Small offices, studios and workshops keep their equipment in 19-inch racks. They need a rack-mounted power strip that feeds ten grounded outlets from one wall socket and takes up a single rack unit. The loads plug in at the front. One switch turns all of them off, shows whether they are live, and must not be worked by a knock. An overload must cut the supply, and the user must be able to reset it without tools. The strip should also blunt mains spikes and radio noise. It hangs in dry rooms for years, with plugs going in and out now and then.

The maker produces wiring accessories. Its moulding presses take pieces up to 60 mm across, and hand soldering is its bottleneck.

| Subject | Target or limit |
|---|---|
| Volume | 30,000 a year |
| Rack | EIA-310, 1U: panel at most 482.6 x 43.66 mm; opening 450 mm; holes on 465.1 mm centres, 15.875 mm pitch; M6 or 10-32 screws |
| Outlets | Ten, NEMA 5-15R, for plugs up to 34 mm wide side by side |
| Supply | 125 V, 15 A in total, all of which one outlet may draw; 2 m cord with NEMA 5-15P plug |
| Room behind the rails' front face | 90 mm, cord's bend included |
| Mass with cord | At most 1.1 kg |
| Plug withdrawal | 13 to 67 N; insertion up to 67 N |
| Pull on the supply cord | 156 N |
| Sideways pull on a plugged-in load's cord | 156 N |
| Contact temperature rise at 15 A | At most 30 K |
| Accidental press at the switch | 30 N without switching |
| Air | 0 to 50 °C, dry |
| Hand-soldered joints | At most 12 a strip |

# The design

## What the rack and the plugs dictate

The front has room for one row of outlets. Ten outlets and a switch share the length, so I give each the same 37.8 mm pitch: 11 x 37.8 = 415.8 mm. Plugs 34 mm wide then stand 3.8 mm apart. End pieces of 4.4 and 11.8 mm bring the body to 432 mm. With a 1.5 mm ear leg at each end it is 435 mm wide, which leaves 7.5 mm a side in the 450 mm opening.

The loads that size the pieces are:

- 67 N on a plug, inward or outward
- 156 N sideways at the face
- 156 N on the supply cord, almost all of it on the ear beside it
- 15 A through any one outlet, even the farthest

## Four choices that fix the layout

| Choice | Taken | Rejected | Why it loses |
|---|---|---|---|
| Body | Aluminium extrusion, about 0.28 kg | Folded 1 mm steel channel | 139 x 432 x 1 mm weighs 0.47 kg and brings the strip to the 1.1 kg limit; it also needs added screw bosses |
| Face | Ten single-outlet mouldings | Mouldings of two or more outlets | Two pitches are 75.6 mm, beyond the 60 mm presses |
| Conductors | Copper bars with riveted contacts | Wire jumpers | Nine gaps x three poles x two ends = 54 joints |
| Cord exit | Through the back | Through the end | The 7.5 mm beside the ear does not pass a 9.1 mm cord |

Contacts and bar stamped as one brass strip would also save joints. At 5 x 0.8 mm, however, 360 mm of brass loses about 1.3 W at 15 A. The copper bar loses 0.23 W.

## A channel that grips the row

The housing is an open channel, 41 mm wide and 43 mm deep, with 1.3 mm walls. Two 1.2 mm lips run along its mouth, each with a raised bead. Every face module rests on the beads, reaches under the lips with toes, and hooks behind the beads.

- **Plug pulled out.** Each toe takes 33.5 N at most 2.8 mm from the box: 33.5 x 2.8 / (21 x 1.5² / 6) = 12 MPa.
- **Cord snagged sideways.** One wall alone, with three pitches sharing the load, would see 156 x 37 / (113 x 1.3² / 6) = 180 MPa. The hooks bring in the other wall and roughly halve that. The plug's lever is not in this sum: on a plug 35 mm long, the pull also tips the module with 156 x 35 = 5460 N mm. Toes and lips have yet to be worked out for that.

Four open screw ports in the section take the ear screws, so the ends need no drilling or tapping. Two grooves hold the filter board.

The ears are 1.5 mm steel and 42 mm high. A cord pull presses the flange on the rail's edge, 8.25 mm from the middle of the leg: 156 x 8.25 / (36 x 1.5² / 6) = 95 MPa. The ear is symmetrical, so one piece serves both ends.

## Plastic that outgrows aluminium

The row of eleven modules is 414 mm long. Taking 10 K of self-heating in 50 °C air, it outgrows the housing by 414 x 45e-6 x 40 = 0.75 mm. Each of the twelve seams has 0.2 mm of play, 2.4 mm in all. A 1.4 mm tongue closes each seam from behind. The bars hold the outlets' pitch; I estimate the widest seam at 1.1 mm, to be tested.

## Contacts: grip against stress

Each blade enters between two brass leaves 0.8 mm thick and 6.4 mm wide. It spreads each by 0.6 mm, for an estimated 17 N a leaf. The nominal root stress is 17 x 11.1 / (6.4 x 0.8² / 6) = 276 MPa; the bend's curvature raises it to an estimated 340 MPa. That calls for hard-temper strip (H04), with a proof stress of about 450 MPa.

With friction between 0.2 and 0.45, four leaves hold a two-blade plug with 14 to 31 N. The ground clip adds 4 to 10 N.

Up to its rivet hole, the blade clip is narrowest at its arm: 5 x 0.8 = 4 mm², or 3.75 A/mm². The bar carries 2.5 A/mm², and 4.5 beside its branch-wire hole.

Moulded walls part the poles. A push passes from the clips, the ground clip's by way of its bar, to the snap-in back, the front and the beads. A pull passes from the clips to the front and its toes. The notches leave the bars free, so they do not carry it.

## A switch that a knock cannot reach

A bought rocker with lamp and resettable thermal breaker covers switching, indication and overload. It sits in a 5 mm well, under a clear hinged guard. The raised end of the rocker stops 0.6 mm below the guard. A 30 N press at mid-span lowers the 1.6 mm plate over that end by about 0.4 mm, and two lips carry the force to the carrier. Two catches hold the guard shut. It opens through 180° onto the ear.

## Spikes, noise and earth

The filter board lies behind the last outlets, off the load path. Its parts, which are not drawn, are a fuse, a noise capacitor with a bleed resistor, and three thermally protected varistors. Its underside is 2.1 mm above an insulating film, which guards against its solder joints. The cord's earth has its own lug and nut on a stud in the housing; the outlets' lug sits above it.

## Pieces, materials and processes

| Piece | Material | Process | What it asks of the shape |
|---|---|---|---|
| Housing | Aluminium 6063-T6 | Extrude, saw, mill, powder coat | Even walls, open ports; bare ends and earth spot |
| Ears | Galvanised steel | Progressive die, tumble, coat | Bend reliefs, rounded corners |
| Outlet fronts, switch carrier | PC V0 | Injection mould with slides | 0.5° draft, pockets for gate vestiges |
| Outlet backs | PC V0 | Injection mould | Barbs level with the parting face |
| End caps | PC-ABS V0 | Injection mould | Gated edge 0.6 mm off the floor |
| Guard | Clear PC | Injection mould | Pips on the parting line |
| Blade clips | Brass C260 H04, tinned | Progressive die | Generous bend radii |
| Ground clips | Phosphor bronze, tinned | Progressive die | Generous bend radii |
| Bus bars | Copper, tinned | Pierce and crop | One flat section for all three |
| Film | PC V0, self-adhesive | Steel-rule die | Plain outline |
| Filter board | FR4 | Etch, insert, solder | All parts on one side |

Bought: switch, terminals, cord set, strain relief, rivets, screws and earth hardware. The switch opening, 24 x 20 mm, follows no standard and must match the switch ordered.

## Building it outside the channel

1. Rivet ten clips to each bar and dip-solder the comb, away from plastic.
2. Snap the switch and guard into the carrier.
3. Lay fronts and combs together face down and snap on the backs. Solder the leads to the bars, set the board on its pegs, add the carrier and push on the terminals.
4. Fit the stud and film in the housing. Run the cord through its hole and along the channel, and connect its black and white cores. Only then solder the leads to the board.
5. Slide the whole row in, drawing the cord back, and snap in the strain relief.
6. Tighten the earth lugs through the open end, then fit the caps and ears.
7. Test earth continuity, polarity and insulation, the last below the varistors' voltage. That is too low to find a nicked wire, so the wiring must first pass the 1000 V or so that the trade uses: pole to pole once the cord is connected but before the leads join the board, and all poles joined against the housing before the earth lugs go on.

## Check against the brief

| Target | Verdict |
|---|---|
| 30,000 a year | Processes suit it; capacity not shown: 300,000 fronts, as many backs and as many hand-soldered joints must be set against press and bench hours |
| Rack | Met: panel 482.6 x 42 mm, 435 mm between rails, slots cover the holes |
| Ten outlets, 34 mm plugs | Met: 37.8 mm pitch |
| 125 V, 15 A | Conductors sized for it; to be tested |
| 90 mm behind the rails | Met: 79.5 mm with the cord bent at 30 mm radius |
| 1.1 kg | Estimated 0.9 kg; to be weighed |
| Withdrawal 13 to 67 N | Estimated 14 to 41 N; to be tested |
| Insertion up to 67 N | To be tested |
| Cord pull 156 N | To be tested |
| Sideways pull 156 N | To be tested, after the sum for the plug's lever |
| 30 K rise | Estimated 17 K; to be tested |
| 30 N accidental press | On the guard's centreline met by calculation: 0.4 of 0.6 mm; at the plate's edges to be tested |
| 0 to 50 °C | Growth at 50 °C met: 0.75 of 2.4 mm; seams at 0 °C to be tested |
| 12 hand-soldered joints | Met: 10 |
| One switch turns all off | Missed beside a 34 mm plug in the last outlet: a fingertip can't get at the guard's tab |
| Overload cut, reset without tools | Reset is by the same rocker, so missed there too; a thermal breaker trips earlier in heat, so one must be chosen whose derating curve allows 15 A at 60 °C: 50 °C air and 10 K of self-heating |
| Spikes and noise | To be tested |

Weak spots still open:

- A slippery two-blade plug has only about 0.6 N in hand over the 13 N minimum. Years of warmth and plugging can use that up, so the blade clip needs a wider leaf or an alloy that relaxes less.
- Nothing shows that a varistor has opened. The filter board needs an indicator lamp that can be seen from the front.
- Rack screw heads may stop the guard slightly short of lying flat. The new stop described below must hold it clear of them.

## The last plug crowds the guard

A 34 mm plug in the last outlet leaves only 1 mm beside the guard's finger tab, too little for a fingertip on its way to the only switch. The need for a switch that is always at hand is missed there.

Before release the guard needs a raised grip that finger and thumb can pinch from the front. Such a grip holds the open guard off the ear, so a firm stop for that position has to be worked out with it, clear of the ear's slots and the rack screws. Tests must show how far the guard then stands off the ear and whether a knock on the grip springs the catches. The model still lacks this grip.

design.py (build123d, millimetres) builds the pieces and their assembly, and ends with product, the parts list, where each made piece names the folder of its shop programs. Its other words: bodies: what moves as one, the first standing still; joins: how the copies of a body hold; joints: a tree, each at 0 in the pose drawn; after: joints that move first; holds_by: the pair that keeps a setting, or hand, or load; stops: copies that meet at the end of a range; cables: drawn only; order: each copy with the way it comes from, and how far; show: about six seconds of the product at work; stands: false if it is held, hung or bolted down; mounted: what a wall, door or bench holds; bends: pressed aside as the other moves; yearly: how many are made in a year; spec: the ratings, loads, sizes and flows of such a product; tools: tool points with their payload. Part 1 of 2:

FILE: design.py
"""1U rack power strip, ten outlets, 125 V 15 A. Face up, switch at the right; the cord leaves the back."""
from math import asin, cos, degrees, radians, sin, tan

from build123d import *


# Rack ears: EIA-310, 19 inch, 1U; the slots take M6 or 10-32 screws on 465.1 centres
RACK_W, RACK_PITCH = 482.6, 15.875
EAR_W, EAR_T, EAR_BEND_R, EAR_CORNER_R, EAR_RELIEF_R = 42, 1.5, 1.5, 3, 3
EAR_SLOT_X, EAR_SLOT_L, EAR_SLOT_W = 15, 15, 6.5
LEG_L, LEG_CORNER_R = 38.5, 1
NOTCH_W, NOTCH_TOP, NOTCH_R = 25, 12.5, 6
SCREW_D, SCREW_L, SCREW_HEAD_D, SCREW_HEAD_H = 2.9, 12.7, 5.4, 1.2  # ASME B18.6.3 No. 4 x 1/2, undercut flat head
SINK_D, SINK_ANGLE, SCREW_HOLE_D = 5.7, 82, 4
RECESS_L, RECESS_W, RECESS_DEPTH = 3, 0.8, 1.2

# Housing: z = 0 is its back
BODY_L, BODY_H, RIM, CORNER_R = 432, 43, 0.9, 0.4
BODY_W = 41
WALL, LIP_T, LIP_PLAY, BEAD_H, GUIDE_W = 1.3, 1.2, 0.2, 1.5, 1.4
PORT_Y, PORT_PITCH = 16.5, 22
PORT_D, PORT_R, PORT_NECK, PORT_MOUTH = 2.3, 2.4, 3.2, 70
RIBS, RIB_PITCH, RIB_W, RIB_H, RIB_SHORT = 10, 2.8, 2.2, 0.3, 17
LIFT = 38  # the back stands this far above the floor, for the cord's bend

# Ground point: a clinched M4 stud in the housing's back, beyond the carrier, where a socket reaches its nuts
STUD_AT, STUD_D, STUD_L, NUT_AF, NUT_H = (209.8, -8.8), 4, 12, 7, 3.2
WASHER_D, WASHER_BORE, WASHER_T, WASHER_TEETH = 8, 4.3, 0.5, 8
LUG_D, LUG_T, LUG_L, LUG_BARREL_D, LUG_BARREL_L = 8, 0.8, 14, 4.2, 6

# Modules: z = 0 is their face
OUTLETS, PITCH, SEAM, BLANK_CAP_L = 10, 37.8, 0.2, 4.4
PANEL_L, PANEL_W, PANEL_SINK = 33.4, 35.6, 0.3
FACE_T, PLAY, FIT, DRAFT = 2.8, 0.25, 0.15, 0.5
TOE_L, TOE_Y, TOE_T, HOOK_L, HOOK_T, LEAD_L, LEAD_H = 21, 17, 1.5, 7.2, 1.6, 2, 0.5
LAP_L, LAP_W, LAP_T, LAP_PLAY = 1.4, 28, 1.25, 0.2  # each lap leaves its module room to grow
CAP_T, CAP_RIB_H = 2, 20
GATE_POCKET_W, GATE_ROOM = 6, 0.6  # room for a gate's vestige, which stands up to 0.5 proud

# Outlet: NEMA 5-15R, for blades of 1.5 x 6.35 (neutral to 7.9) and a pin of 4.75
BLADE_PITCH, GROUND_OFFSET, SLOT_Y = 12.7, 11.9, 3
SLOT_W, LINE_SLOT_L, NEUTRAL_SLOT_L, GROUND_D = 2.2, 7, 8.6, 5.3
BOX_L, BOX_W, BOX_WALL, BOX_DEPTH, DIVIDER_Y, DIVIDER_T = 28, 28.4, 1.6, 31.4, -5.1, 1.5
WEB_T, CHEEK_PITCH, STOP_DEPTH, GUIDE_DEPTH = 1.4, 3.2, 6.2, 15
BACK_T, BACK_DEPTH, SADDLE_EAR, PEG_AT, PEG_D = 1.8, 27.5, 2.6, (9, 11), 2.4
BARB_W, BARB_GRIP, BARB_LAND = 12, 0.5, 0.6

# Contact clips. Their lands lie above the hole in a blade, and are tilted so that they press flat once spread
CLIP_T, LAND_DEPTH, LAND_L, LAND_TILT, FLARE_L, FLARE_ANGLE = 0.8, 7, 3, 4, 2.6, 35
BLADE_CLIP = dict(width=6.4, depth=20, radius=1.4, throat=0.2, lean=26, travel=0.9)  # 17 N a leaf
GROUND_CLIP = dict(width=5, depth=23.8, radius=1.6, throat=3, lean=14, travel=1.3)  # 11 N a leaf at 310 MPa
TAIL_W, TAIL_NECK, TAIL_END = 5.4, 0.4, 3.2  # 4.3 mm2 of brass for an outlet's 15 A

# Bus bars: each clip is riveted to its bar at the middle of its outlet
BUS_L, BUS_END, BUS_W, BUS_T, BUS_DEPTH, BUS_FLOAT = 370, 170, 5, 1.2, 24.7, 0.8
WIRE_HOLE_D, WIRE_HOLES = 2.2, (167.5, 163.5)
RIVET_D, RIVET_HOLE_D, RIVET_HEAD_D, RIVET_HEAD_H = 1.6, 1.7, 2.8, 1  # DIN 660

# Switch, carrier and guard: x = 0 is the middle of the switch
SWITCH_SHIFT, ROCKER_L, ROCKER_W = -1.8, 22, 18
WELL_L, WELL_W, RAIL_L, RAIL_T, RAIL_H = 26.6, 24, 33, 1.8, 4
WELL_DEPTH, WELL_T, CUTOUT_L, CUTOUT_W = 5, 1.5, 24, 20  # the cut-out has no standard and must match the switch bought
BEZEL_L, BEZEL_W, BEZEL_T, SWITCH_H = 26, 22, 1.5, 20
ROCKER_Z, ROCKER_TILT, ROCKER_H, ROCKER_DISH, ROCKER_POCKET = 0.5, 12, 3.8, 1.2, 3
TAB_W, TAB_T, TAB_L, TAB_PITCH = 4.8, 0.8, 8, 8  # quick-connect tabs 4.8 x 0.8
FLAG_W, FLAG_T, FLAG_H, FLAG_REACH, FLAG_PINCH = 7.5, 5.5, 12, 8.2, 0.04
GUARD_L, GUARD_T, HINGE_X, HINGE_Z, GRIP_W, GRIP_L = 30.5, 1.6, 15.5, 2, 15, 3
GUARD_PLAY, FINGER_T, FINGER_L, SLIT, CATCH_X, CATCH_GRIP = 0.15, 1.2, 10.5, 1, -28.5, 0.4
PIP_D, PIP_HOLE_D, PIP_GRIP, RAMP_W, RAMP_H = 1.8, 2, 0.6, 0.6, 0.9

# Filter board: it slides in the housing's guides behind the last outlets, on the pegs of two of them
BOARD_X, BOARD_T, BOARD_Z, BOARD_R, PEG_HOLE_D = (-65, 25), 1.2, 3.7, 1, 3  # x from the last outlet
BOARD_PADS = {"line": (22.5, -7.5), "neutral": (21, 5.5), "ground": (22.5, -13.2), "lamp": (21, 12)}
LINER_X, LINER_L, LINER_W, LINER_R, LINER_T = 137, 116, 28, 2, 0.3

# Cord and plug: NEMA 5-15P
CORD_D, SLEEVE_D = 9.1, 10.2
CORD_R, LOOP_AT, LOOP_TILT = 30, (-128, 53.5, -2.5), 27
CORD_AT, CORE_D, LEAD_D, JACKET_Z = (205, 5.3), 3.4, 2.2, 16
BUSH_D, BUSH_FLATS, BUSH_CORNER_R = 15.9, 14, 4
BUSH_L, BUSH_HEAD_D, BUSH_HEAD_T, BUSH_GRIP = 11, 18, 3.5, 0.7
PLUG_AT, PLUG_L, PLUG_H, PLUG_FACE_W, PLUG_WAIST_W, PLUG_REAR_W = (288, 99, 0), 35, 15, 26, 20, 19
HUMP_R, HUMP_W, HUMP_L, HUMP_TOP_L = 7, 17.5, 27, 20.5
PLUG_EDGE_R, RIDGES, RIDGE_PITCH, RIDGE_R = 0.8, 3, 2.3, 0.6
BOOT_L, BOOT_D, BOOT_END_D, SLEEVE_L = 19.5, 14, 13, 7
BOOT_SLOTS, BOOT_PITCH, BOOT_SLOT_W, BOOT_SPINE = 4, 4.3, 1.8, 3
BLADE_L, BLADE_W, BLADE_T, BLADE_HOLE_X, BLADE_HOLE_D, PIN_L, PIN_D, PIN_ROOT = 16.5, 6.35, 1.5, 11.9, 3.2, 19.7, 4.75, 8

# Sizes that follow
FACE_W, MODULE_L = BODY_W - 2 * (RIM + PLAY), PITCH - SEAM
LIP_Y, TOE_DEPTH = BOX_W / 2 + PLAY, FACE_T + BEAD_H + LIP_T + 2 * LIP_PLAY
REBATE_L = LAP_L - SEAM + LAP_PLAY
MOUTH_WALL = BOX_WALL - (BOX_DEPTH - FACE_T) * tan(radians(DRAFT))
MOUTH_L, MOUTH_W = BOX_L - 2 * MOUTH_WALL, BOX_W - 2 * MOUTH_WALL
CAP_FOOT = WALL + GATE_ROOM  # the caps' gated edge stands clear of the housing's floor
CORD_CAP_L = BODY_L - BLANK_CAP_L - (OUTLETS + 1) * PITCH
*OUTLET_X, CARRIER_X = [-BODY_L / 2 + BLANK_CAP_L + (k + 0.5) * PITCH for k in range(OUTLETS + 1)]
SWITCH_X, SWITCH_Z = CARRIER_X + SWITCH_SHIFT, BODY_H - WELL_DEPTH
TAB_X, TAB_Z = [SWITCH_X + k * TAB_PITCH for k in (-1, 0, 1)], SWITCH_Z - SWITCH_H  # load, lamp neutral, supply
GUARD_W = WELL_W - 2 * GUARD_PLAY
GUARD_OPEN = 180 + degrees(asin((HINGE_Z - GUARD_T) / (GUARD_L + GRIP_L)))  # it lies open on the ear
EAR_L = (RACK_W - BODY_L) / 2
PORTS = [(y, (BODY_H + z) / 2) for y in (-PORT_Y, PORT_Y) for z in (-PORT_PITCH, PORT_PITCH)]
LUG_Z = [WALL + WASHER_T + k * (LUG_T + WASHER_T + NUT_H) for k in range(2)]  # the cord's earth, then the outlets'
GROUND_Y, TAIL_Y = SLOT_Y - GROUND_OFFSET, BLADE_CLIP["width"] / 2 + TAIL_NECK + BLADE_CLIP["radius"]
LINE_Y, NEUTRAL_Y = SLOT_Y - TAIL_Y + BUS_T / 2, SLOT_Y + TAIL_Y - BUS_T / 2  # these two bars stand on edge
BUS_Z, GROUND_Z = BODY_H - BUS_DEPTH, BODY_H - GROUND_CLIP["depth"]  # the ground bar lies flat under its clips
BLADE_SLOTS = [(BLADE_PITCH / 2, LINE_SLOT_L), (-BLADE_PITCH / 2, NEUTRAL_SLOT_L)]

ON_BASE, HANGING = (Align.CENTER, Align.MIN), (Align.CENTER, Align.MAX)
STANDING, SUNK = (Align.CENTER, Align.CENTER, Align.MIN), (Align.CENTER, Align.CENTER, Align.MAX)


def housing_section():
    """The extruded channel without its ribs: beaded lips for the modules, guides for the board, four open screw ports."""
    outside, inside, bead_top = BODY_W / 2, BODY_W / 2 - WALL, BODY_H - FACE_T - LIP_PLAY
    lip_top, guide_y = bead_top - BEAD_H, inside - GUIDE_W
    slot_floor, slot_roof = BOARD_Z - LIP_PLAY, BOARD_Z + BOARD_T + LIP_PLAY
    with BuildSketch() as section:
        Polygon((0, 0), (outside, 0), (outside, BODY_H), (outside - RIM, BODY_H), (outside - RIM, lip_top),
                (LIP_Y + LIP_T, lip_top), (LIP_Y + LIP_T, bead_top), (LIP_Y, bead_top), (LIP_Y, lip_top - LIP_T), (inside, lip_top - LIP_T),
                (inside, slot_roof + LIP_T), (guide_y, slot_roof + LIP_T), (guide_y, slot_roof), (inside, slot_roof),
                (inside, slot_floor), (guide_y, slot_floor), (guide_y, WALL), (0, WALL), align=None)
        fillet(section.vertices().filter_by(lambda v: v.X > 0), CORNER_R)
        with Locations(*PORTS[2:]):
            Circle(PORT_R)
            Rectangle(outside - PORT_Y, PORT_NECK, align=(Align.MIN, Align.CENTER))
            Circle(PORT_D / 2, mode=Mode.SUBTRACT)
            mouth = PORT_R * tan(radians(PORT_MOUTH / 2))
            Polygon((0, 0), (-PORT_R, mouth), (-PORT_R, -mouth), align=None, mode=Mode.SUBTRACT)
        mirror(about=Plane.YZ)
    return section.sketch


def rib_section():
    with BuildSketch() as ribs:
        with Locations((BODY_W / 2, BODY_H / 2)), GridLocations(0, RIB_PITCH, 1, RIBS):
            Polygon((0, -RIB_W / 2), (RIB_H, RIB_H - RIB_W / 2), (RIB_H, RIB_W / 2 - RIB_H), (0, RIB_W / 2), align=None)
    return ribs.sketch


def bush_section(play=0.0):
    """The double-D hole of a 5/8 inch strain relief bushing."""
    with BuildSketch() as section:
        Circle(BUSH_D / 2 - play)
        Rectangle(BUSH_FLATS - 2 * play, 2 * BUSH_D, mode=Mode.INTERSECT)
        fillet(section.vertices(), BUSH_CORNER_R)
    return section.sketch


def make_housing():
    """The ears seat on its bare ends."""
    with BuildPart() as housing:
        extrude(Plane.YZ * housing_section(), BODY_L / 2, dir=(1, 0, 0), both=True)
        extrude(Plane.YZ * rib_section(), BODY_L / 2 - RIB_SHORT, dir=(1, 0, 0), both=True)
        with BuildSketch():
            with Locations(STUD_AT):
                Circle(STUD_D / 2)
            with Locations(CORD_AT):
                add(bush_section())
        extrude(amount=WALL, mode=Mode.SUBTRACT)
    return housing.part


def make_rack_ear():
    """The flange runs along +x with its top at z = 0; the leg hangs against x = 0."""
    bend = EAR_BEND_R + EAR_T
    with BuildPart() as ear:
        with BuildSketch(Plane.XY) as flange:
            with Locations((bend, 0)):
                Rectangle(EAR_L - bend, EAR_W, align=(Align.MIN, Align.CENTER))
            fillet(flange.vertices().group_by(Axis.X)[-1], EAR_CORNER_R)
            with Locations((bend, 0)), GridLocations(0, EAR_W, 1, 2):
                Circle(EAR_RELIEF_R, mode=Mode.SUBTRACT)
            with Locations((EAR_SLOT_X, 0)), GridLocations(0, RACK_PITCH, 1, 3):
                SlotOverall(EAR_SLOT_L, EAR_SLOT_W, mode=Mode.SUBTRACT)
        extrude(amount=-EAR_T)
        with BuildSketch(Plane.XZ), Locations((bend, -bend)):
            Circle(bend)
            Circle(EAR_BEND_R, mode=Mode.SUBTRACT)
            Rectangle(bend, bend, align=(Align.MAX, Align.MIN), mode=Mode.INTERSECT)
        extrude(amount=EAR_W / 2 - EAR_RELIEF_R, both=True)
        with BuildSketch(Plane.YZ) as leg:
            with Locations((0, -bend)):
                Rectangle(BODY_W, LEG_L - bend, align=HANGING)
                with GridLocations(EAR_W, 0, 2, 1):
                    Circle(EAR_RELIEF_R, mode=Mode.SUBTRACT)
            with Locations((0, -NOTCH_TOP)):
                RectangleRounded(NOTCH_W, LEG_L, NOTCH_R, align=HANGING, mode=Mode.SUBTRACT)
            fillet(leg.vertices().group_by(Axis.Y)[0], LEG_CORNER_R)
        extrude(amount=EAR_T)
        with Locations(Plane.YZ.offset(EAR_T)), Locations(*[(y, z - BODY_H) for y, z in PORTS]):
            CounterSinkHole(SCREW_HOLE_D / 2, SINK_D / 2, EAR_T, SINK_ANGLE)
    return ear.part


def tongue(x):
    """It reaches along -x under the next piece of the face, and closes the seam."""
    return Pos(x, 0, -FACE_T) * Box(LAP_L, LAP_W, LAP_T, align=(Align.MAX, Align.CENTER, Align.MIN), mode=Mode.PRIVATE)


def rebate(x):
    """The room for a tongue in an end at x that looks along +x, with a pocket for the gate in the tongue's tip."""
    with BuildPart() as room, Locations((x, 0, -FACE_T)):
        for length, width in ((REBATE_L, LAP_W + 2 * FIT), (REBATE_L + GATE_ROOM, GATE_POCKET_W)):
            Box(length, width, LAP_T + FIT, align=(Align.MAX, Align.CENTER, Align.MIN))
    return room.part


def make_cap(length, reach):
    """A plate inside the housing's end, behind the ear. Its top fills the face along -x; a rib of that reach stops its foot."""
    with BuildPart() as cap:
        with BuildSketch(Plane.YZ):
            with Locations((0, CAP_FOOT)):
                Rectangle(FACE_W, BODY_H - CAP_FOOT, align=ON_BASE)
            add(offset(housing_section(), LIP_PLAY, mode=Mode.PRIVATE), mode=Mode.SUBTRACT)
            with Locations(*PORTS):
                Circle(PORT_R + PLAY, mode=Mode.SUBTRACT)
        extrude(amount=-CAP_T)
        with BuildSketch(Plane.YZ.offset(-CAP_T)), Locations((0, BODY_H)):
            Rectangle(FACE_W, FACE_T, align=HANGING)
        extrude(amount=CAP_T - length, taper=DRAFT)
        with BuildSketch(Plane.YZ.offset(-CAP_T)), Locations((CORD_AT[1], CAP_FOOT + PLAY)):
            Rectangle(WEB_T, CAP_RIB_H, align=ON_BASE)
        extrude(amount=CAP_T - reach + PLAY, taper=DRAFT)
    return cap.part


def make_blank_cap():
    """Its rib bears on the first outlet's box."""
    length = BLANK_CAP_L - SEAM / 2
    with BuildPart() as cap:
        add(make_cap(length, BLANK_CAP_L + (PITCH - BOX_L) / 2))
        add(Location((0, 0, BODY_H), (0, 0, 180)) * rebate(length), mode=Mode.SUBTRACT)
    return cap.part


def make_cord_cap():
    """Its rib bears on the strain relief."""
    length = CORD_CAP_L - SEAM / 2
    with BuildPart() as cap:
        add(make_cap(length, BODY_L / 2 - CORD_AT[0] - BUSH_FLATS / 2))
        add(Pos(0, 0, BODY_H) * tongue(-length))
    return cap.part


def module_blank(toe_root):
    """A face plate that rests on the housing's lips. Toes reach under the lips; hooks behind their beads tie the walls together."""
    end, hook_y, foot = MODULE_L / 2, LIP_Y + LIP_T + PLAY, -TOE_DEPTH - TOE_T
    with BuildPart() as module:
        with BuildSketch(Plane.XY.offset(-FACE_T)):
            Polygon((end - HOOK_L, hook_y), (end - LEAD_L, hook_y), (end, hook_y + LEAD_H), (end, hook_y + HOOK_T),
                    (end - HOOK_L, hook_y + HOOK_T), align=None)
        extrude(amount=-BEAD_H)
        with BuildSketch(Plane.XZ.offset(-toe_root)):
            Polygon((0, foot), (TOE_L / 2, foot), (TOE_L / 2, -TOE_DEPTH - LEAD_H), (TOE_L / 2 - LEAD_L, -TOE_DEPTH), (0, -TOE_DEPTH), align=None)
        extrude(amount=toe_root - TOE_Y)
        mirror(about=Plane.XZ)
        mirror(about=Plane.YZ)
        Box(MODULE_L, FACE_W, FACE_T, align=SUNK)
        add(tongue(-end))
        add(rebate(end), mode=Mode.SUBTRACT)
    return module.part


def leaf_points(clip):
    """Corners of one leaf's middle line: root, both ends of the contact land, tip of the flare."""
    tilt, flare = radians(LAND_TILT), radians(FLARE_ANGLE)
    top_x, top_z = (clip["throat"] + CLIP_T) / 2, clip["depth"] - LAND_DEPTH
    knee_x, knee_z = top_x + LAND_L * sin(tilt), top_z - LAND_L * cos(tilt)
    return [(knee_x + (knee_z - CLIP_T / 2) * tan(radians(clip["lean"])), CLIP_T / 2), (knee_x, knee_z), (top_x, top_z),
            (top_x + FLARE_L * sin(flare), top_z + FLARE_L * cos(flare))]


def clip_room(clip):
    """The width that a clip needs across its roots, and the width between the stops of its tips."""
    (root_x, _), *_, (tip_x, _) = leaf_points(clip)
    base_x = root_x - (clip["radius"] + CLIP_T / 2) * tan(radians(45 + clip["lean"] / 2))
    return 2 * (base_x + clip["radius"] + CLIP_T + PLAY), 2 * (tip_x + CLIP_T / 2 * cos(radians(FLARE_ANGLE)) + clip["travel"])

def make_outlet_front():
    """The face, and behind it a box with a pocket for each pole."""
    underside, mouth, wall_y = Plane.XY.offset(-FACE_T), Plane.XY.offset(-BOX_DEPTH), (BOX_W - BOX_WALL) / 2
    cheek_depth = LAND_DEPTH - FLARE_L * cos(radians(FLARE_ANGLE)) - CLIP_T / 2 * sin(radians(FLARE_ANGLE)) - LIP_PLAY
    with BuildPart() as front:
        add(module_blank(wall_y))
        Box(PANEL_L, PANEL_W, PANEL_SINK, align=SUNK, mode=Mode.SUBTRACT)
        with BuildSketch(underside):
            RectangleRounded(BOX_L, BOX_W, BOX_WALL + 0.5)
        extrude(amount=FACE_T - BOX_DEPTH, taper=DRAFT)
        with BuildSketch(mouth):
            RectangleRounded(MOUTH_L, MOUTH_W, 1)
        extrude(amount=BOX_DEPTH - FACE_T, taper=DRAFT, mode=Mode.SUBTRACT)
        with BuildSketch(underside):
            for x, length in BLADE_SLOTS:
                with Locations((x, SLOT_Y)):
                    Rectangle(SLOT_W, length)
            with Locations((0, GROUND_Y)):
                Circle(GROUND_D / 2)
                Rectangle(GROUND_D, GROUND_D / 2, align=HANGING)
        extrude(amount=FACE_T, mode=Mode.SUBTRACT)
        # Stepped cheeks beside each opening guide the plug, keep the clip down and stop its leaves
        for x, y, gap, clip in [(0, GROUND_Y, GROUND_D, GROUND_CLIP)] + [(x, SLOT_Y, SLOT_W, BLADE_CLIP) for x, _ in BLADE_SLOTS]:
            with BuildSketch(underside), Locations((x, y)), GridLocations(0, CHEEK_PITCH, 1, 2):
                Rectangle(BLADE_PITCH - PLAY, WEB_T)
            extrude(amount=FACE_T - STOP_DEPTH, taper=DRAFT)
            for width, depth in ((gap, FACE_T), (clip_room(clip)[1], cheek_depth)):
                with Locations((x, y, -depth)):
                    Box(width, CHEEK_PITCH + WEB_T, STOP_DEPTH, align=SUNK, mode=Mode.SUBTRACT)
        # Webs carry the slots' ends down along the blades' edges, so that a plug stays square
        with BuildSketch(underside):
            for x, length in BLADE_SLOTS:
                with Locations((x, DIVIDER_Y)):
                    Rectangle(WEB_T, wall_y - DIVIDER_Y, align=ON_BASE)
                with Locations((x, SLOT_Y)):
                    Rectangle(WEB_T, length, mode=Mode.SUBTRACT)
        extrude(amount=FACE_T - GUIDE_DEPTH, taper=DRAFT)
        # One wall parts ground from the blades and stops the back, one parts line from neutral, and two flank the ground clip
        with BuildSketch(underside), Locations((0, DIVIDER_Y)):
            Rectangle(BOX_L - BOX_WALL, DIVIDER_T)
        extrude(amount=FACE_T - BACK_DEPTH + SEAM, taper=DRAFT)
        with BuildSketch(underside), Locations((0, DIVIDER_Y)):
            Rectangle(WEB_T, wall_y - DIVIDER_Y, align=ON_BASE)
        extrude(amount=FACE_T - BLADE_CLIP["depth"] + SADDLE_EAR + 2 * PLAY, taper=DRAFT)
        with BuildSketch(underside), Locations((0, DIVIDER_Y)), GridLocations(clip_room(GROUND_CLIP)[0] + DIVIDER_T - PLAY, 0, 2, 1):
            Rectangle(DIVIDER_T, wall_y + DIVIDER_Y, align=HANGING)
        extrude(amount=FACE_T - GROUND_CLIP["depth"] + BUS_FLOAT, taper=DRAFT)
        # Notches for the bars, so deep that a pull on a plug never loads them
        for y, width, top in ((LINE_Y, BUS_T, BUS_DEPTH - BUS_W / 2), (NEUTRAL_Y, BUS_T, BUS_DEPTH - BUS_W / 2), (GROUND_Y, BUS_W, GROUND_CLIP["depth"])):
            with BuildSketch(mouth), Locations((0, y)), GridLocations(BOX_L, 0, 2, 1):
                Rectangle(3 * BOX_WALL, width + 2 * PLAY + FIT)
            extrude(amount=BOX_DEPTH - top + BUS_FLOAT, taper=DRAFT, mode=Mode.SUBTRACT)
        # The end walls stop level with the back, to clear the board's parts; the side walls have windows for its barbs
        with Locations((0, 0, -BACK_DEPTH - BACK_T)):
            Box(MODULE_L, MOUTH_W - 2 * PLAY, BOX_DEPTH, align=SUNK, mode=Mode.SUBTRACT)
        with Locations((0, 0, -BACK_DEPTH - BACK_T / 2)), GridLocations(0, BOX_W, 1, 2):
            Box(BARB_W + 2 * PLAY, 2 * BOX_WALL, BACK_T + SEAM, mode=Mode.SUBTRACT)
    return front.part


def make_outlet_back():
    """A cover with its inner face at z = 0: two barbs, a saddle for the blade clips, two rests for the ground bar, a peg for the board."""
    saddle_h, seat_w = BACK_DEPTH - BLADE_CLIP["depth"], clip_room(BLADE_CLIP)[0]
    with BuildPart() as back:
        with BuildSketch():
            RectangleRounded(MOUTH_L - 2 * FIT, MOUTH_W - 2 * FIT, 1)
        extrude(amount=-BACK_T)
        with BuildSketch(Plane.YZ):
            root, tip = MOUTH_W / 2 - FIT, MOUTH_W / 2 + BARB_GRIP
            Polygon((root, 0), (root, -BACK_T), (tip, -BACK_T), (tip, BARB_LAND - BACK_T), align=None)
            mirror(about=Plane.YZ)
        extrude(amount=BARB_W / 2, both=True)
        with BuildSketch(), Locations((0, SLOT_Y)):
            Rectangle(MOUTH_L - 2 * PLAY, WEB_T)
        extrude(amount=saddle_h + SADDLE_EAR, taper=DRAFT)
        with Locations((0, SLOT_Y, saddle_h)), GridLocations(BLADE_PITCH, 0, 2, 1):
            Box(seat_w, WEB_T, SADDLE_EAR, align=STANDING, mode=Mode.SUBTRACT)
        with Locations((0, GROUND_Y)), GridLocations(2 * RIVET_HEAD_D, 0, 2, 1):
            Box(WEB_T, BUS_W, BACK_DEPTH - GROUND_CLIP["depth"] - BUS_T, align=STANDING)
        with BuildSketch(Plane.XY.offset(-BACK_T)), Locations(PEG_AT):
            Circle(PEG_D / 2)
        extrude(amount=BOARD_Z - BOARD_T / 2 - BODY_H + BACK_DEPTH + BACK_T, taper=DRAFT)
    return back.part


def clip_leaves(clip):
    """Two spring leaves on a base at z = 0."""
    leaf = leaf_points(clip)
    with BuildPart() as leaves:
        with BuildLine(Plane.XZ):
            FilletPolyline(*[(-x, z) for x, z in leaf[::-1]], *leaf, radius=clip["radius"] + CLIP_T / 2)
        with BuildSketch(Plane.YZ), Locations((0, CLIP_T / 2)):
            Rectangle(clip["width"], CLIP_T)
        sweep()
    return leaves.part


def make_blade_clip():
    """Its tail hangs on the -y side, and runs along the bar to the outlet's middle."""
    rivet_z, bend = BLADE_CLIP["depth"] - BUS_DEPTH, BLADE_CLIP["radius"] + CLIP_T / 2
    with BuildPart() as clip:
        add(clip_leaves(BLADE_CLIP))
        with BuildLine(Plane.YZ):
            FilletPolyline((0, CLIP_T / 2), (-TAIL_Y - CLIP_T / 2, CLIP_T / 2), (-TAIL_Y - CLIP_T / 2, rivet_z), radius=bend)
        with BuildSketch(Plane.XZ), Locations((0, CLIP_T / 2)):
            Rectangle(TAIL_W, CLIP_T)
        sweep()
        with BuildSketch(Plane.XZ.offset(TAIL_Y)):
            with Locations((TAIL_W / 2, rivet_z)):
                Rectangle((TAIL_W + BLADE_PITCH) / 2 + TAIL_END, BUS_W, align=(Align.MAX, Align.CENTER))
            with Locations((-BLADE_PITCH / 2, rivet_z)):
                Circle(RIVET_HOLE_D / 2, mode=Mode.SUBTRACT)
        extrude(amount=CLIP_T)
    return clip.part


def make_ground_clip():
    with BuildPart() as clip:
        add(clip_leaves(GROUND_CLIP))
        Cylinder(RIVET_HOLE_D / 2, CLIP_T, align=STANDING, mode=Mode.SUBTRACT)
    return clip.part


def make_bus_bar():
    """Flat, with a hole for each rivet and for each wire."""
    with BuildPart() as bar:
        with BuildSketch():
            with Locations((BUS_END, 0)):
                Rectangle(BUS_L, BUS_W, align=(Align.MAX, Align.CENTER))
            for places, diameter in ((OUTLET_X, RIVET_HOLE_D), (WIRE_HOLES, WIRE_HOLE_D)):
                with Locations(*[(x, 0) for x in places]):
                    Circle(diameter / 2, mode=Mode.SUBTRACT)
        extrude(amount=BUS_T)
    return bar.part


def make_rivet():
    """As set, through a clip and a bar from z = 0 down."""
    grip, rim = CLIP_T + BUS_T, RIVET_HEAD_D / 2
    with BuildPart() as rivet:
        with BuildSketch(Plane.XZ):
            with BuildLine():
                SagittaArc((0, RIVET_HEAD_H), (rim, 0), RIVET_HEAD_H / 4)
                Polyline((rim, 0), (RIVET_D / 2, 0), (RIVET_D / 2, -grip), (rim, -grip))
                SagittaArc((rim, -grip), (0, -grip - RIVET_HEAD_H), RIVET_HEAD_H / 4)
                Line((0, -grip - RIVET_HEAD_H), (0, RIVET_HEAD_H))
            make_face()
        revolve(axis=Axis.Z)
    return rivet.part


def make_liner():
    with BuildPart() as liner:
        with BuildSketch():
            RectangleRounded(LINER_L, LINER_W, LINER_R)
        extrude(amount=LINER_T)
    return liner.part


def make_switch_carrier():
    """A well for the switch and two rails for the guard."""
    with BuildPart() as carrier:
        with Locations((-SWITCH_SHIFT, 0)):
            add(module_blank(WELL_W / 2))
        with BuildSketch(Plane.XY.offset(-FACE_T)):
            RectangleRounded(WELL_L + 2 * WELL_T, WELL_W + 2 * WELL_T, WELL_T)
        extrude(amount=FACE_T - WELL_DEPTH - WELL_T, taper=DRAFT)
        with BuildSketch():
            Rectangle(WELL_L, WELL_W)
        extrude(amount=-WELL_DEPTH, taper=DRAFT, mode=Mode.SUBTRACT)
        with Locations((0, 0, -WELL_DEPTH)):
            Box(CUTOUT_L, CUTOUT_W, WELL_T, align=SUNK, mode=Mode.SUBTRACT)
        with BuildSketch(), Locations((HINGE_X - GUARD_L, 0)), GridLocations(0, WELL_W + RAIL_T, 1, 2):
            Rectangle(RAIL_L, RAIL_T, align=(Align.MIN, Align.CENTER))
        extrude(amount=RAIL_H, taper=DRAFT)
        with BuildSketch(Plane.XZ), Locations((HINGE_X, HINGE_Z), (HINGE_X + CATCH_X, HINGE_Z)):
            Circle(PIP_HOLE_D / 2)
        extrude(amount=FACE_W / 2, both=True, mode=Mode.SUBTRACT)
        # Grooves lead the pivot pips down to their holes: one is seated first, and the rails give 0.45 for the other
        with BuildSketch(Plane.YZ.offset(HINGE_X)):
            Polygon((0, RAIL_H - RAMP_H), (WELL_W / 2, RAIL_H - RAMP_H), (WELL_W / 2 + RAMP_W, RAIL_H), (0, RAIL_H), align=None)
            mirror(about=Plane.YZ)
        extrude(amount=PIP_HOLE_D / 2, both=True, mode=Mode.SUBTRACT)
    return carrier.part


def make_guard():
    """Hinged about y on two pips at the stiff ends of its side bars. Their other ends are spring fingers with the catches."""
    with BuildPart() as guard:
        with BuildSketch(Plane.XZ):
            Rectangle(GUARD_L, 2 * GUARD_T, align=(Align.MAX, Align.CENTER))
            Circle(GUARD_T)
        extrude(amount=GUARD_W / 2, both=True)
        Box(2 * GUARD_L, GUARD_W - 2 * FINGER_T, GUARD_T, align=SUNK, mode=Mode.SUBTRACT)
        with Locations((-GUARD_L + FINGER_T / 2, 0), (-SEAM - FINGER_T / 2, 0)):  # two lips take a press off the pips
            Box(FINGER_T, GUARD_W - 2 * FINGER_T, HINGE_Z, align=SUNK)
        with Locations((-GUARD_L, 0)), GridLocations(0, GUARD_W - 2 * FINGER_T - SLIT, 1, 2):
            Box(2 * FINGER_L, SLIT, 2 * HINGE_Z, mode=Mode.SUBTRACT)
        with BuildSketch():
            with BuildLine():
                grip = ThreePointArc((-GUARD_L, GRIP_W / 2), (-GUARD_L - GRIP_L, 0), (-GUARD_L, -GRIP_W / 2))
                Line(grip @ 1, grip @ 0)
            make_face()
        extrude(amount=GUARD_T, dir=(0, 0, 1))
        for side in (1, -1):
            with Locations(Plane((0, side * GUARD_W / 2, 0), z_dir=(0, side, 0))):
                Cylinder(PIP_D / 2, GUARD_PLAY + PIP_GRIP, align=STANDING)
            with Locations(Plane((CATCH_X, side * GUARD_W / 2, 0), z_dir=(0, side, 0))):
                Cone(PIP_D / 2 + GUARD_PLAY, PIP_D / 2 - CATCH_GRIP, GUARD_PLAY + CATCH_GRIP, align=STANDING)
    return guard.part


def make_filter_board():
    with BuildPart() as board:
        with BuildSketch():
            with Locations((sum(BOARD_X) / 2, 0)):
                RectangleRounded(BOARD_X[1] - BOARD_X[0], BODY_W - 2 * (WALL + CORNER_R), BOARD_R)
            with Locations(PEG_AT), Locations((0, 0), (-PITCH, 0)):
                Circle(PEG_HOLE_D / 2, mode=Mode.SUBTRACT)
        extrude(amount=BOARD_T)
    return board.part


def make_switch_body():
    """Snap-in breaker switch; z = 0 is the underside of its bezel."""
    length, width = CUTOUT_L - 2 * FIT, CUTOUT_W - 2 * FIT
    with BuildPart() as body:
        Box(BEZEL_L, BEZEL_W, BEZEL_T, align=STANDING)
        Box(length, width, SWITCH_H, align=SUNK)
        with BuildSketch(Plane.XZ):
            Polygon((length / 2, -WELL_T), (length / 2, -SWITCH_H / 2), (CUTOUT_L / 2 + BARB_GRIP, -WELL_T), align=None)
            mirror(about=Plane.YZ)
        extrude(amount=BARB_W / 2, both=True)
        with Locations((0, 0, BEZEL_T)):
            Box(ROCKER_L + 4 * PLAY, ROCKER_W + 2 * PLAY, BEZEL_T - ROCKER_Z + ROCKER_POCKET, align=SUNK, mode=Mode.SUBTRACT)
        with Locations((0, 0, -SWITCH_H)), GridLocations(TAB_PITCH, 0, 3, 1):
            Box(TAB_T, TAB_W, TAB_L, align=SUNK)
    return body.part


def make_rocker():
    """Drawn level, about its pivot."""
    half, tilt = ROCKER_L / 2, radians(ROCKER_TILT)
    heel = (half * sin(tilt) - ROCKER_POCKET) / cos(tilt)
    with BuildPart() as rocker:
        with BuildSketch(Plane.XZ):
            with BuildLine():
                top = ThreePointArc((2 * PLAY - half, ROCKER_H), (0, ROCKER_H - ROCKER_DISH), (half - 2 * PLAY, ROCKER_H))
                Polyline(top @ 1, (half, heel), (0, 2 * PLAY - ROCKER_POCKET), (-half, heel), top @ 0)
            make_face()
        extrude(amount=ROCKER_W / 2, both=True)
    return rocker.part


def make_tab_terminal():
    """A sleeved flag receptacle that hangs from z = 0; its wire leaves along +y."""
    with BuildPart() as flag:
        Box(FLAG_T, FLAG_W, FLAG_H, align=SUNK)
        with BuildSketch(Plane.XZ.offset(-FLAG_REACH)), Locations((0, FLAG_T / 2 - FLAG_H)):
            Circle(FLAG_T / 2 - PLAY)
            Circle(CORE_D / 2, mode=Mode.SUBTRACT)
        extrude(amount=FLAG_REACH - FLAG_W / 2)
        Box(TAB_T - FLAG_PINCH, TAB_W, TAB_L, align=SUNK, mode=Mode.SUBTRACT)
    return flag.part


def make_strain_relief():
    """The head bears on z = 0, the barb inside the housing's back."""
    # Two halves that pinch the jacket as they snap in; drawn shut, as one
    with BuildPart() as bush:
        with Locations((0, 0, WALL)):
            Cone(BUSH_D / 2 + BUSH_GRIP, BUSH_FLATS / 2 - BUSH_GRIP, BUSH_L - WALL, align=STANDING)
        Box(BUSH_FLATS - FIT, 2 * BUSH_D, 2 * BUSH_L, mode=Mode.INTERSECT)
        extrude(bush_section(FIT / 2), WALL)
        Cylinder(BUSH_HEAD_D / 2, BUSH_HEAD_T, align=SUNK)
        Hole(0.45 * CORD_D)
    return bush.part


def make_ear_screw():
    # The teeth under its head are left out
    slope = tan(radians(SINK_ANGLE / 2))
    with BuildPart() as screw:
        with BuildSketch(Plane.XZ):
            Polygon((0, 0), (0, -SCREW_L), (SCREW_D / 4, -SCREW_L), (SCREW_D / 2, 1.5 - SCREW_L), (SCREW_D / 2, -SCREW_HEAD_H),
                    (SINK_D / 2 - SCREW_HEAD_H * slope, -SCREW_HEAD_H), (SCREW_HEAD_D / 2, (SCREW_HEAD_D - SINK_D) / 2 / slope),
                    (SCREW_HEAD_D / 2, 0), align=None)
        revolve(axis=Axis.Z)
        with BuildSketch():
            Rectangle(RECESS_L, RECESS_W)
            Rectangle(RECESS_W, RECESS_L)
        extrude(amount=-RECESS_DEPTH, taper=12, mode=Mode.SUBTRACT)
    return screw.part


def make_ground_stud():
    # Its flush head and ribs, which the housing's metal flows round, are drawn as plain shank
    with BuildPart() as stud:
        Cylinder(STUD_D / 2, STUD_L, align=STANDING)
        chamfer(stud.edges().sort_by(Axis.Z)[-1], 0.45)
    return stud.part


def make_toothed_washer():
    with BuildPart() as washer:
        with BuildSketch():
            Circle(WASHER_D / 2)
            Circle(WASHER_BORE / 2, mode=Mode.SUBTRACT)
            with PolarLocations(WASHER_D / 2, WASHER_TEETH):
                Rectangle(1.8, 1, mode=Mode.SUBTRACT)
        extrude(amount=WASHER_T)
    return washer.part


def make_ground_lug():
    with BuildPart() as lug:
        with BuildSketch():
            Circle(LUG_D / 2)
            Rectangle(LUG_L, STUD_D - 1, align=(Align.MIN, Align.CENTER))
            Circle(WASHER_BORE / 2, mode=Mode.SUBTRACT)
        extrude(amount=LUG_T)
        with BuildSketch(Plane.YZ.offset(LUG_L)), Locations((0, LUG_BARREL_D / 2)):
            Circle(LUG_BARREL_D / 2)
            Circle(LUG_BARREL_D / 2 - LUG_T - 0.1, mode=Mode.SUBTRACT)
        extrude(amount=-LUG_BARREL_L)
    return lug.part


def make_ground_nut():
    with BuildPart() as nut:
        with BuildSketch():
            RegularPolygon(NUT_AF / 2, 6, major_radius=False)
            Circle(STUD_D / 2, mode=Mode.SUBTRACT)
        extrude(amount=NUT_H)
    return nut.part


def make_plug():
    """It lies on z = 0 with its face at x = 0: grip, hump over the ground pin, slotted boot."""
    axis_z, pin_z = PLUG_H / 2, PLUG_H / 2 + GROUND_OFFSET
    with BuildPart() as plug:
        with BuildSketch():
            with BuildLine():
                flank = ThreePointArc((0, PLUG_FACE_W / 2), (-HUMP_TOP_L, PLUG_WAIST_W / 2), (-PLUG_L, PLUG_REAR_W / 2))
                Polyline(flank @ 1, (-PLUG_L, 0), (0, 0), flank @ 0)
            make_face()
            mirror(about=Plane.XZ)
        extrude(amount=PLUG_H, dir=(0, 0, 1))
        fillet(plug.edges(), PLUG_EDGE_R)
        with BuildSketch(Plane.YZ):
            with Locations((0, pin_z)):
                Circle(HUMP_R)
            Polygon((-HUMP_W / 2, PLUG_H - 1), (HUMP_W / 2, PLUG_H - 1), (HUMP_R, pin_z), (-HUMP_R, pin_z), align=None)
        extrude(amount=-HUMP_L)
        with BuildSketch(Plane.XZ):
            Polygon((-HUMP_L, PLUG_H), (-HUMP_TOP_L, pin_z + HUMP_R), (-HUMP_L, pin_z + HUMP_R), align=None)
        extrude(amount=HUMP_W, both=True, mode=Mode.SUBTRACT)
        fillet(plug.edges().filter_by(lambda edge: edge.center().Z > PLUG_H + 1 and edge.center().X < -HUMP_TOP_L), PLUG_EDGE_R)
        with Locations((-(PLUG_L + HUMP_L) / 2, 0, PLUG_H)), GridLocations(RIDGE_PITCH, 0, RIDGES, 1):
            Cylinder(RIDGE_R, PLUG_REAR_W - 2 * PLUG_EDGE_R, rotation=(90, 0, 0))
        with Locations(Plane((-PLUG_L, 0, axis_z), z_dir=(-1, 0, 0))):
            Cone(BOOT_D / 2, BOOT_END_D / 2, BOOT_L, align=STANDING)
        with Locations((-PLUG_L - (BOOT_L - BOOT_SPINE) / 2, 0, axis_z)), GridLocations(BOOT_PITCH, BOOT_D, BOOT_SLOTS, 2):
            Box(BOOT_SLOT_W, BOOT_D - BOOT_SPINE, BOOT_D, mode=Mode.SUBTRACT)
        with Locations(Plane((-PLUG_L, 0, axis_z), z_dir=(-1, 0, 0))):
            Cylinder(SLEEVE_D / 2, BOOT_L + SLEEVE_L, align=STANDING)
        with BuildSketch(Plane.YZ):
            with Locations((0, axis_z)), GridLocations(BLADE_PITCH, 0, 2, 1):
                Rectangle(BLADE_T, BLADE_W)
            with Locations((0, pin_z)):
                Circle(PIN_D / 2)
        extrude(amount=-PIN_ROOT, mode=Mode.SUBTRACT)
    return plug.part


def make_plug_blade():
    with BuildPart() as blade:
        with BuildSketch(Plane.XZ) as side:
            with Locations((-PIN_ROOT, 0)):
                Rectangle(PIN_ROOT + BLADE_L, BLADE_W, align=(Align.MIN, Align.CENTER))
            fillet(side.vertices().group_by(Axis.X)[-1], 1.5)
            with Locations((BLADE_HOLE_X, 0)):
                Circle(BLADE_HOLE_D / 2, mode=Mode.SUBTRACT)
        extrude(amount=BLADE_T / 2, both=True)
    return blade.part


def make_plug_pin():
    with BuildPart() as pin:
        with Locations(Plane.YZ.offset(-PIN_ROOT)):
            Cylinder(PIN_D / 2, PIN_ROOT + PIN_L, align=STANDING)
        fillet(pin.edges().sort_by(Axis.X)[-1], 2)
    return pin.part


if __name__ == "__main__":
    front, back, blade_clip, ground_clip = make_outlet_front(), make_outlet_back(), make_blade_clip(), make_ground_clip()
    ear, screw, bus, rivet, flag = make_rack_ear(), make_ear_screw(), make_bus_bar(), make_rivet(), make_tab_terminal()
    washer, lug, nut, blade = make_toothed_washer(), make_ground_lug(), make_ground_nut(), make_plug_blade()

    strip = Pos(0, 0, LIFT)
    ends = [strip * Rot(0, 0, turn) * Pos(BODY_L / 2, 0, 0) for turn in (180, 0)]
    poles = [strip * Location((x, SLOT_Y, 0), (0, 0, turn)) for turn in (0, 180) for x in OUTLET_X]  # line, then neutral
    grounds = [strip * Pos(x, GROUND_Y, GROUND_Z) for x in OUTLET_X]
    stud = strip * Pos(*STUD_AT, 0)
    assembly = Compound(children=[
        strip * make_housing(),  # Housing-1
        ends[0] * make_blank_cap(),  # Blank cap-1
        ends[1] * make_cord_cap(),  # Cord cap-1
        *[end * Pos(0, 0, BODY_H) * ear for end in ends],  # Rack ear
        *[end * Location((EAR_T, y, z), (0, 90, 0)) * screw for end in ends for y, z in PORTS],  # Ear screw
        *[strip * Pos(x, 0, BODY_H) * front for x in OUTLET_X],  # Outlet front
        *[strip * Pos(x, 0, BODY_H - BACK_DEPTH) * back for x in OUTLET_X],  # Outlet back
        *[pole * Pos(BLADE_PITCH / 2, 0, BODY_H - BLADE_CLIP["depth"]) * blade_clip for pole in poles],  # Blade clip
        *[ground * ground_clip for ground in grounds],  # Ground clip
        *[strip * Location((0, y + BUS_T / 2, BUS_Z), (90, 0, 0)) * bus for y in (LINE_Y, NEUTRAL_Y)],  # Bus bar
        strip * Pos(0, GROUND_Y, GROUND_Z - BUS_T) * bus,  # Bus bar-3
        *[pole * Location((0, -TAIL_Y - CLIP_T, BUS_Z), (90, 0, 0)) * rivet for pole in poles],  # Rivet
        *[ground * Pos(0, 0, CLIP_T) * rivet for ground in grounds],  # Rivet
        strip * Pos(LINER_X, 0, WALL) * make_liner(),  # Liner-1
        strip * Pos(SWITCH_X, 0, BODY_H) * make_switch_carrier(),  # Switch carrier-1
        strip * Pos(SWITCH_X, 0, SWITCH_Z) * make_switch_body(),  # Breaker switch-1
        strip * Location((SWITCH_X, 0, SWITCH_Z + ROCKER_Z), (0, -ROCKER_TILT, 0)) * make_rocker(),  # Rocker-1
        *[strip * Pos(x, 0, TAB_Z) * flag for x in TAB_X],  # Tab terminal
        strip * Pos(SWITCH_X + HINGE_X, 0, BODY_H + HINGE_Z) * make_guard(),  # Guard-1
        strip * Pos(OUTLET_X[-1], 0, BOARD_Z) * make_filter_board(),  # Filter board-1
        stud * make_ground_stud(),  # Ground stud-1
        *[stud * Pos(0, 0, z) * washer for z in (WALL, *[z + LUG_T for z in LUG_Z])],  # Toothed washer
        *[stud * Location((0, 0, z), (0, 0, 180)) * lug for z in LUG_Z],  # Ground lug
        *[stud * Pos(0, 0, z + LUG_T + WASHER_T) * nut for z in LUG_Z],  # Ground nut
        strip * Pos(*CORD_AT, 0) * make_strain_relief(),  # Strain relief-1
        Pos(PLUG_AT) * make_plug(),  # Plug-1
        *[Pos(PLUG_AT) * Pos(0, side * BLADE_PITCH / 2, PLUG_H / 2) * blade for side in (-1, 1)],  # Plug blade
        Pos(PLUG_AT) * Pos(0, 0, PLUG_H / 2 + GROUND_OFFSET) * make_plug_pin(),  # Plug pin-1
    ])


def copies(name, count, first=1):
    return [f"{name}-{k}" for k in range(first, first + count)]


def made(folder, material, finish, **more):
    return {"folder": folder, "material": material, "finish": finish, **more}


def wire(d, colour, *points):
    """Heights are taken from the housing's back."""
    return {"d": d, "finish": f"{colour} plastic", "through": [["frame", [x, y, LIFT + z], list(way)] for (x, y, z), way in points]}


EAST, WEST, NORTH, SOUTH, UP, DOWN = (1, 0, 0), (-1, 0, 0), (0, 1, 0), (0, -1, 0), (0, 0, 1), (0, 0, -1)
FRONTS, BACKS, GROUND_CLIPS = (copies(name, OUTLETS) for name in ("Outlet front", "Outlet back", "Ground clip"))
CLIPS = [copies("Blade clip", OUTLETS), copies("Blade clip", OUTLETS, OUTLETS + 1), GROUND_CLIPS]
RIVETS = [copies("Rivet", OUTLETS, k * OUTLETS + 1) for k in range(3)]
POLES, BARS, FLAGS = ("line", "neutral", "ground"), copies("Bus bar", 3), copies("Tab terminal", 3)
SWITCH = "illuminated rocker switch with resettable thermal circuit breaker, 125 V 15 A, neon lamp 0.1 W"
CORD_SET = "cord set SJT 3 x 2 mm2 (14 AWG), 9.1 mm, 2 m, with moulded NEMA 5-15P plug, 125 V 15 A"

# Wiring: each wire has a loop of slack, and is crimped or hooked through a hole of its own and soldered
FEED, BRANCH = WIRE_HOLES
LOAD_TAB, LAMP_TAB, SUPPLY_TAB = [(x, FLAG_W / 2, TAB_Z - FLAG_H + FLAG_T / 2) for x in TAB_X]
CORD_LUG, OUTLET_LUG = [(STUD_AT[0] - LUG_L + 1, STUD_AT[1], z + LUG_BARREL_D / 2) for z in LUG_Z]
PADS = {name: (OUTLET_X[-1] + x, y, BOARD_Z + BOARD_T) for name, (x, y) in BOARD_PADS.items()}
BLACK, WHITE, GREEN = [[((CORD_AT[0] + x, CORD_AT[1] + y, z), UP) for z in (0, JACKET_Z)] for x, y in ((-1.7, 1), (1.7, 1), (0, -2))]
ACROSS = Vector(SOUTH).rotate(Axis.X, -LOOP_TILT)  # the cord's loop is a half circle that rises toward the housing
LOOP = [(tuple(Vector(LOOP_AT) + CORD_R * out), way) for out, way in ((-ACROSS, WEST), (Vector(WEST), ACROSS), (ACROSS, EAST))]
CABLES = [
    wire(CORD_D, "#202020", ((PLUG_AT[0] - PLUG_L - BOOT_L - SLEEVE_L, PLUG_AT[1], PLUG_H / 2 - LIFT), WEST),
         ((194, 89, -32), (-1, -0.2, 0.03)), ((20, 71, -25), (-1, -0.07, 0)), *LOOP, ((30, 35, -8), (1, 0, -0.25)),
         ((CORD_AT[0] - CORD_R, CORD_AT[1], CORD_D / 2 - LIFT), EAST), ((*CORD_AT, -BUSH_HEAD_T), UP), ((*CORD_AT, JACKET_Z), UP)),
    wire(CORE_D, "black", *BLACK, ((200, 10.5, 24), (-1, 1, 0)), ((195, 12.5, 17), (-0.4, 0, -1)), ((191.8, 10.5, 9.2), (-0.2, -1, -0.5)),
         (SUPPLY_TAB, SOUTH)),
    wire(CORE_D, "white", *WHITE, ((204, 12, 28), (-1, 1, 0.2)), ((190, 16.5, 26), (-1, 0, -0.2)), ((174, 16.5, 20), (-1, 0, -0.3)),
         ((FEED, NEUTRAL_Y + BUS_T / 2, BUS_Z), SOUTH)),
    wire(CORE_D, "green", *GREEN, ((204, -4, 30), SOUTH), ((197, -13.5, 23), (-1, -0.2, -1)), ((187, -12.5, 8), (-0.4, 0, -1)),
         ((189.5, -9.5, 4), (1, 0.5, 0)), (CORD_LUG, EAST)),
    wire(CORE_D, "green", (OUTLET_LUG, WEST), ((184, -7.5, 10.5), (-1, -0.2, 0.4)), ((176, -13, 17), (-0.6, -0.3, 1)),
         ((170, -12, 27), (-1, 1, 0)), ((FEED, GROUND_Y, GROUND_Z), DOWN)),
    wire(CORE_D, "black", (LOAD_TAB, NORTH), ((175.3, 10.5, 9.2), (0, 1, 0.5)), ((174, 12.4, 17), (-0.2, 0, 1)), ((168.8, 8, 28), (-0.2, -1, 0)),
         ((FEED, 3.2, 22), DOWN), ((FEED, LINE_Y + BUS_T / 2, BUS_Z), SOUTH)),
    wire(LEAD_D, "black", ((BRANCH, LINE_Y - BUS_T / 2, BUS_Z), SOUTH), ((163.5, -4.3, 14.5), DOWN), ((161, -1, 8), (0, 1, -0.5)),
         ((167, 1, 7), EAST), ((170, -4, 10), SOUTH), (PADS["line"], DOWN)),
    wire(LEAD_D, "white", ((BRANCH, NEUTRAL_Y - BUS_T / 2, BUS_Z), SOUTH), ((163.5, 3.5, 14), DOWN), ((159, 5, 8), (-0.3, 1, -0.5)),
         ((162, 9, 7), EAST), ((166.5, 7, 10), (1, -1, 0)), (PADS["neutral"], DOWN)),
    wire(LEAD_D, "green", ((BRANCH, GROUND_Y, GROUND_Z - BUS_T), DOWN), ((163, -11.5, 12), (-0.5, -0.5, -1)), ((160, -13, 7), (0, -0.5, -1)),
         ((164, -14, 6.5), EAST), ((167.5, -12.5, 9.5), EAST), (PADS["ground"], DOWN)),
    wire(LEAD_D, "white", (PADS["lamp"], UP), ((171, 12.7, 8), (1, 0.2, -0.3)), ((177, 13.2, 6.2), EAST), ((183, 10.5, 8.5), (0.3, -1, 0.2)),
         (LAMP_TAB, SOUTH)),
]

product = {
    "name": "1U rack power strip, ten outlets, 125 V 15 A",
    "yearly": 30000,
    "pieces": {
        "Housing": made("housing", "aluminium 6063-T6", "#2a2a2a paint"),
        "Rack ear": made("rack_ear", "galvanised steel DX51D", "#2a2a2a paint"),
        "Blank cap": made("blank_cap", "PC-ABS V0", "#262626 plastic"),
        "Cord cap": made("cord_cap", "PC-ABS V0", "#262626 plastic"),
        "Outlet front": made("outlet_front", "PC V0", "#262626 plastic"),
        "Outlet back": made("outlet_back", "PC V0", "#262626 plastic"),
        "Blade clip": made("blade_clip", "brass C260", "tin"),  # spring strip in the hard temper, H04
        "Ground clip": made("ground_clip", "phosphor bronze", "tin"),
        "Bus bar": made("bus_bar", "copper", "tin"),
        "Liner": made("liner", "PC V0", "white plastic"),
        "Switch carrier": made("switch_carrier", "PC V0", "#262626 plastic"),
        "Guard": made("guard", "PC", "clear", flexible=True),  # a 1.6 plate with two spring fingers
        "Filter board": made("filter_board", "FR4", "green plastic"),  # solder mask
        "Breaker switch": {"bought": SWITCH, "material": "PA6 V0", "finish": "black plastic", "grams": 16},
        "Rocker": {"bought": SWITCH, "material": "PC", "finish": "#e02830 plastic", "grams": 2},
        "Tab terminal": {"bought": "fully insulated flag terminal 4.8 x 0.8, crimped, 15 A", "material": "brass C260", "finish": "blue plastic", "grams": 1},
        "Rivet": {"bought": "RIVET 1.6x2", "material": "brass C260", "finish": "brass"},
        "Ear screw": {"bought": "countersunk cross-recess tapping screw No. 4 x 1/2, ASME B18.6.3, undercut head with teeth under it", "finish": "zinc steel",
                      "threads": [{"male": True, "d": SCREW_D, "pitch": -1.06, "from": [0, 0, -EAR_T], "to": [0, 0, -SCREW_L]}]},
        "Ground stud": {"bought": "STUD M4x12"},
        "Toothed washer": {"bought": "toothed lock washer DIN 6797 A4.3", "finish": "zinc steel"},
        "Ground lug": {"bought": "ring terminal M4, 2.5 mm2, crimped", "material": "copper", "finish": "tin"},
        "Ground nut": {"bought": "ISO4032 M4"},
        "Strain relief": {"bought": "snap-in strain relief bushing (cord grip) for 9.1 mm cord, hole 15.9 x 14", "material": "PA6 V0", "finish": "black plastic"},
        "Plug": {"bought": CORD_SET, "material": "PVC", "finish": "#262626 plastic", "grams": 24},  # its cord adds 260 g
        "Plug blade": {"bought": CORD_SET, "material": "brass C260", "finish": "nickel"},
        "Plug pin": {"bought": CORD_SET, "material": "brass C260", "finish": "nickel"},
    },
    "bodies": {"frame": [], "guard": ["Guard-1"], "rocker": ["Rocker-1"]},
    "joins": [
        *[[back, front, "snap"] for back, front in zip(BACKS, FRONTS)],
        *[[clip, bar, "solder"] for bar, clips in zip(BARS, CLIPS) for clip in clips],  # riveted first, then dipped ten at a time
        *[[flag, "Breaker switch-1", "press"] for flag in FLAGS],  # pushed onto the tabs
        ["Breaker switch-1", "Switch carrier-1", "snap"],
        ["Strain relief-1", "Housing-1", "snap"],
        ["Ground stud-1", "Housing-1", "press"],  # clinched
        ["Liner-1", "Housing-1", "glue"],  # self-adhesive film
    ],
    "joints": [
        {"name": "guard", "type": "hinge", "on": "frame", "moves": "guard", "at": [SWITCH_X + HINGE_X, 0, LIFT + BODY_H + HINGE_Z],
         "axis": NORTH, "range": [0, GUARD_OPEN], "holds_by": ["Guard-1", "Switch carrier-1"]},  # caught when shut, free beyond
        {"name": "rocker", "type": "hinge", "on": "frame", "moves": "rocker", "at": [SWITCH_X, 0, LIFT + SWITCH_Z + ROCKER_Z],
         "axis": NORTH, "range": [0, 2 * ROCKER_TILT], "after": {"guard": 100}, "holds_by": ["Rocker-1", "Breaker switch-1"]},
    ],
    "stops": [{"joint": "guard", "at": 0, "between": ["Guard-1", "Switch carrier-1"]},
              {"joint": "guard", "at": GUARD_OPEN, "between": ["Guard-1", "Rack ear-2"]}],
    "bends": [["Guard-1", "Switch carrier-1"]],
    "cables": CABLES,
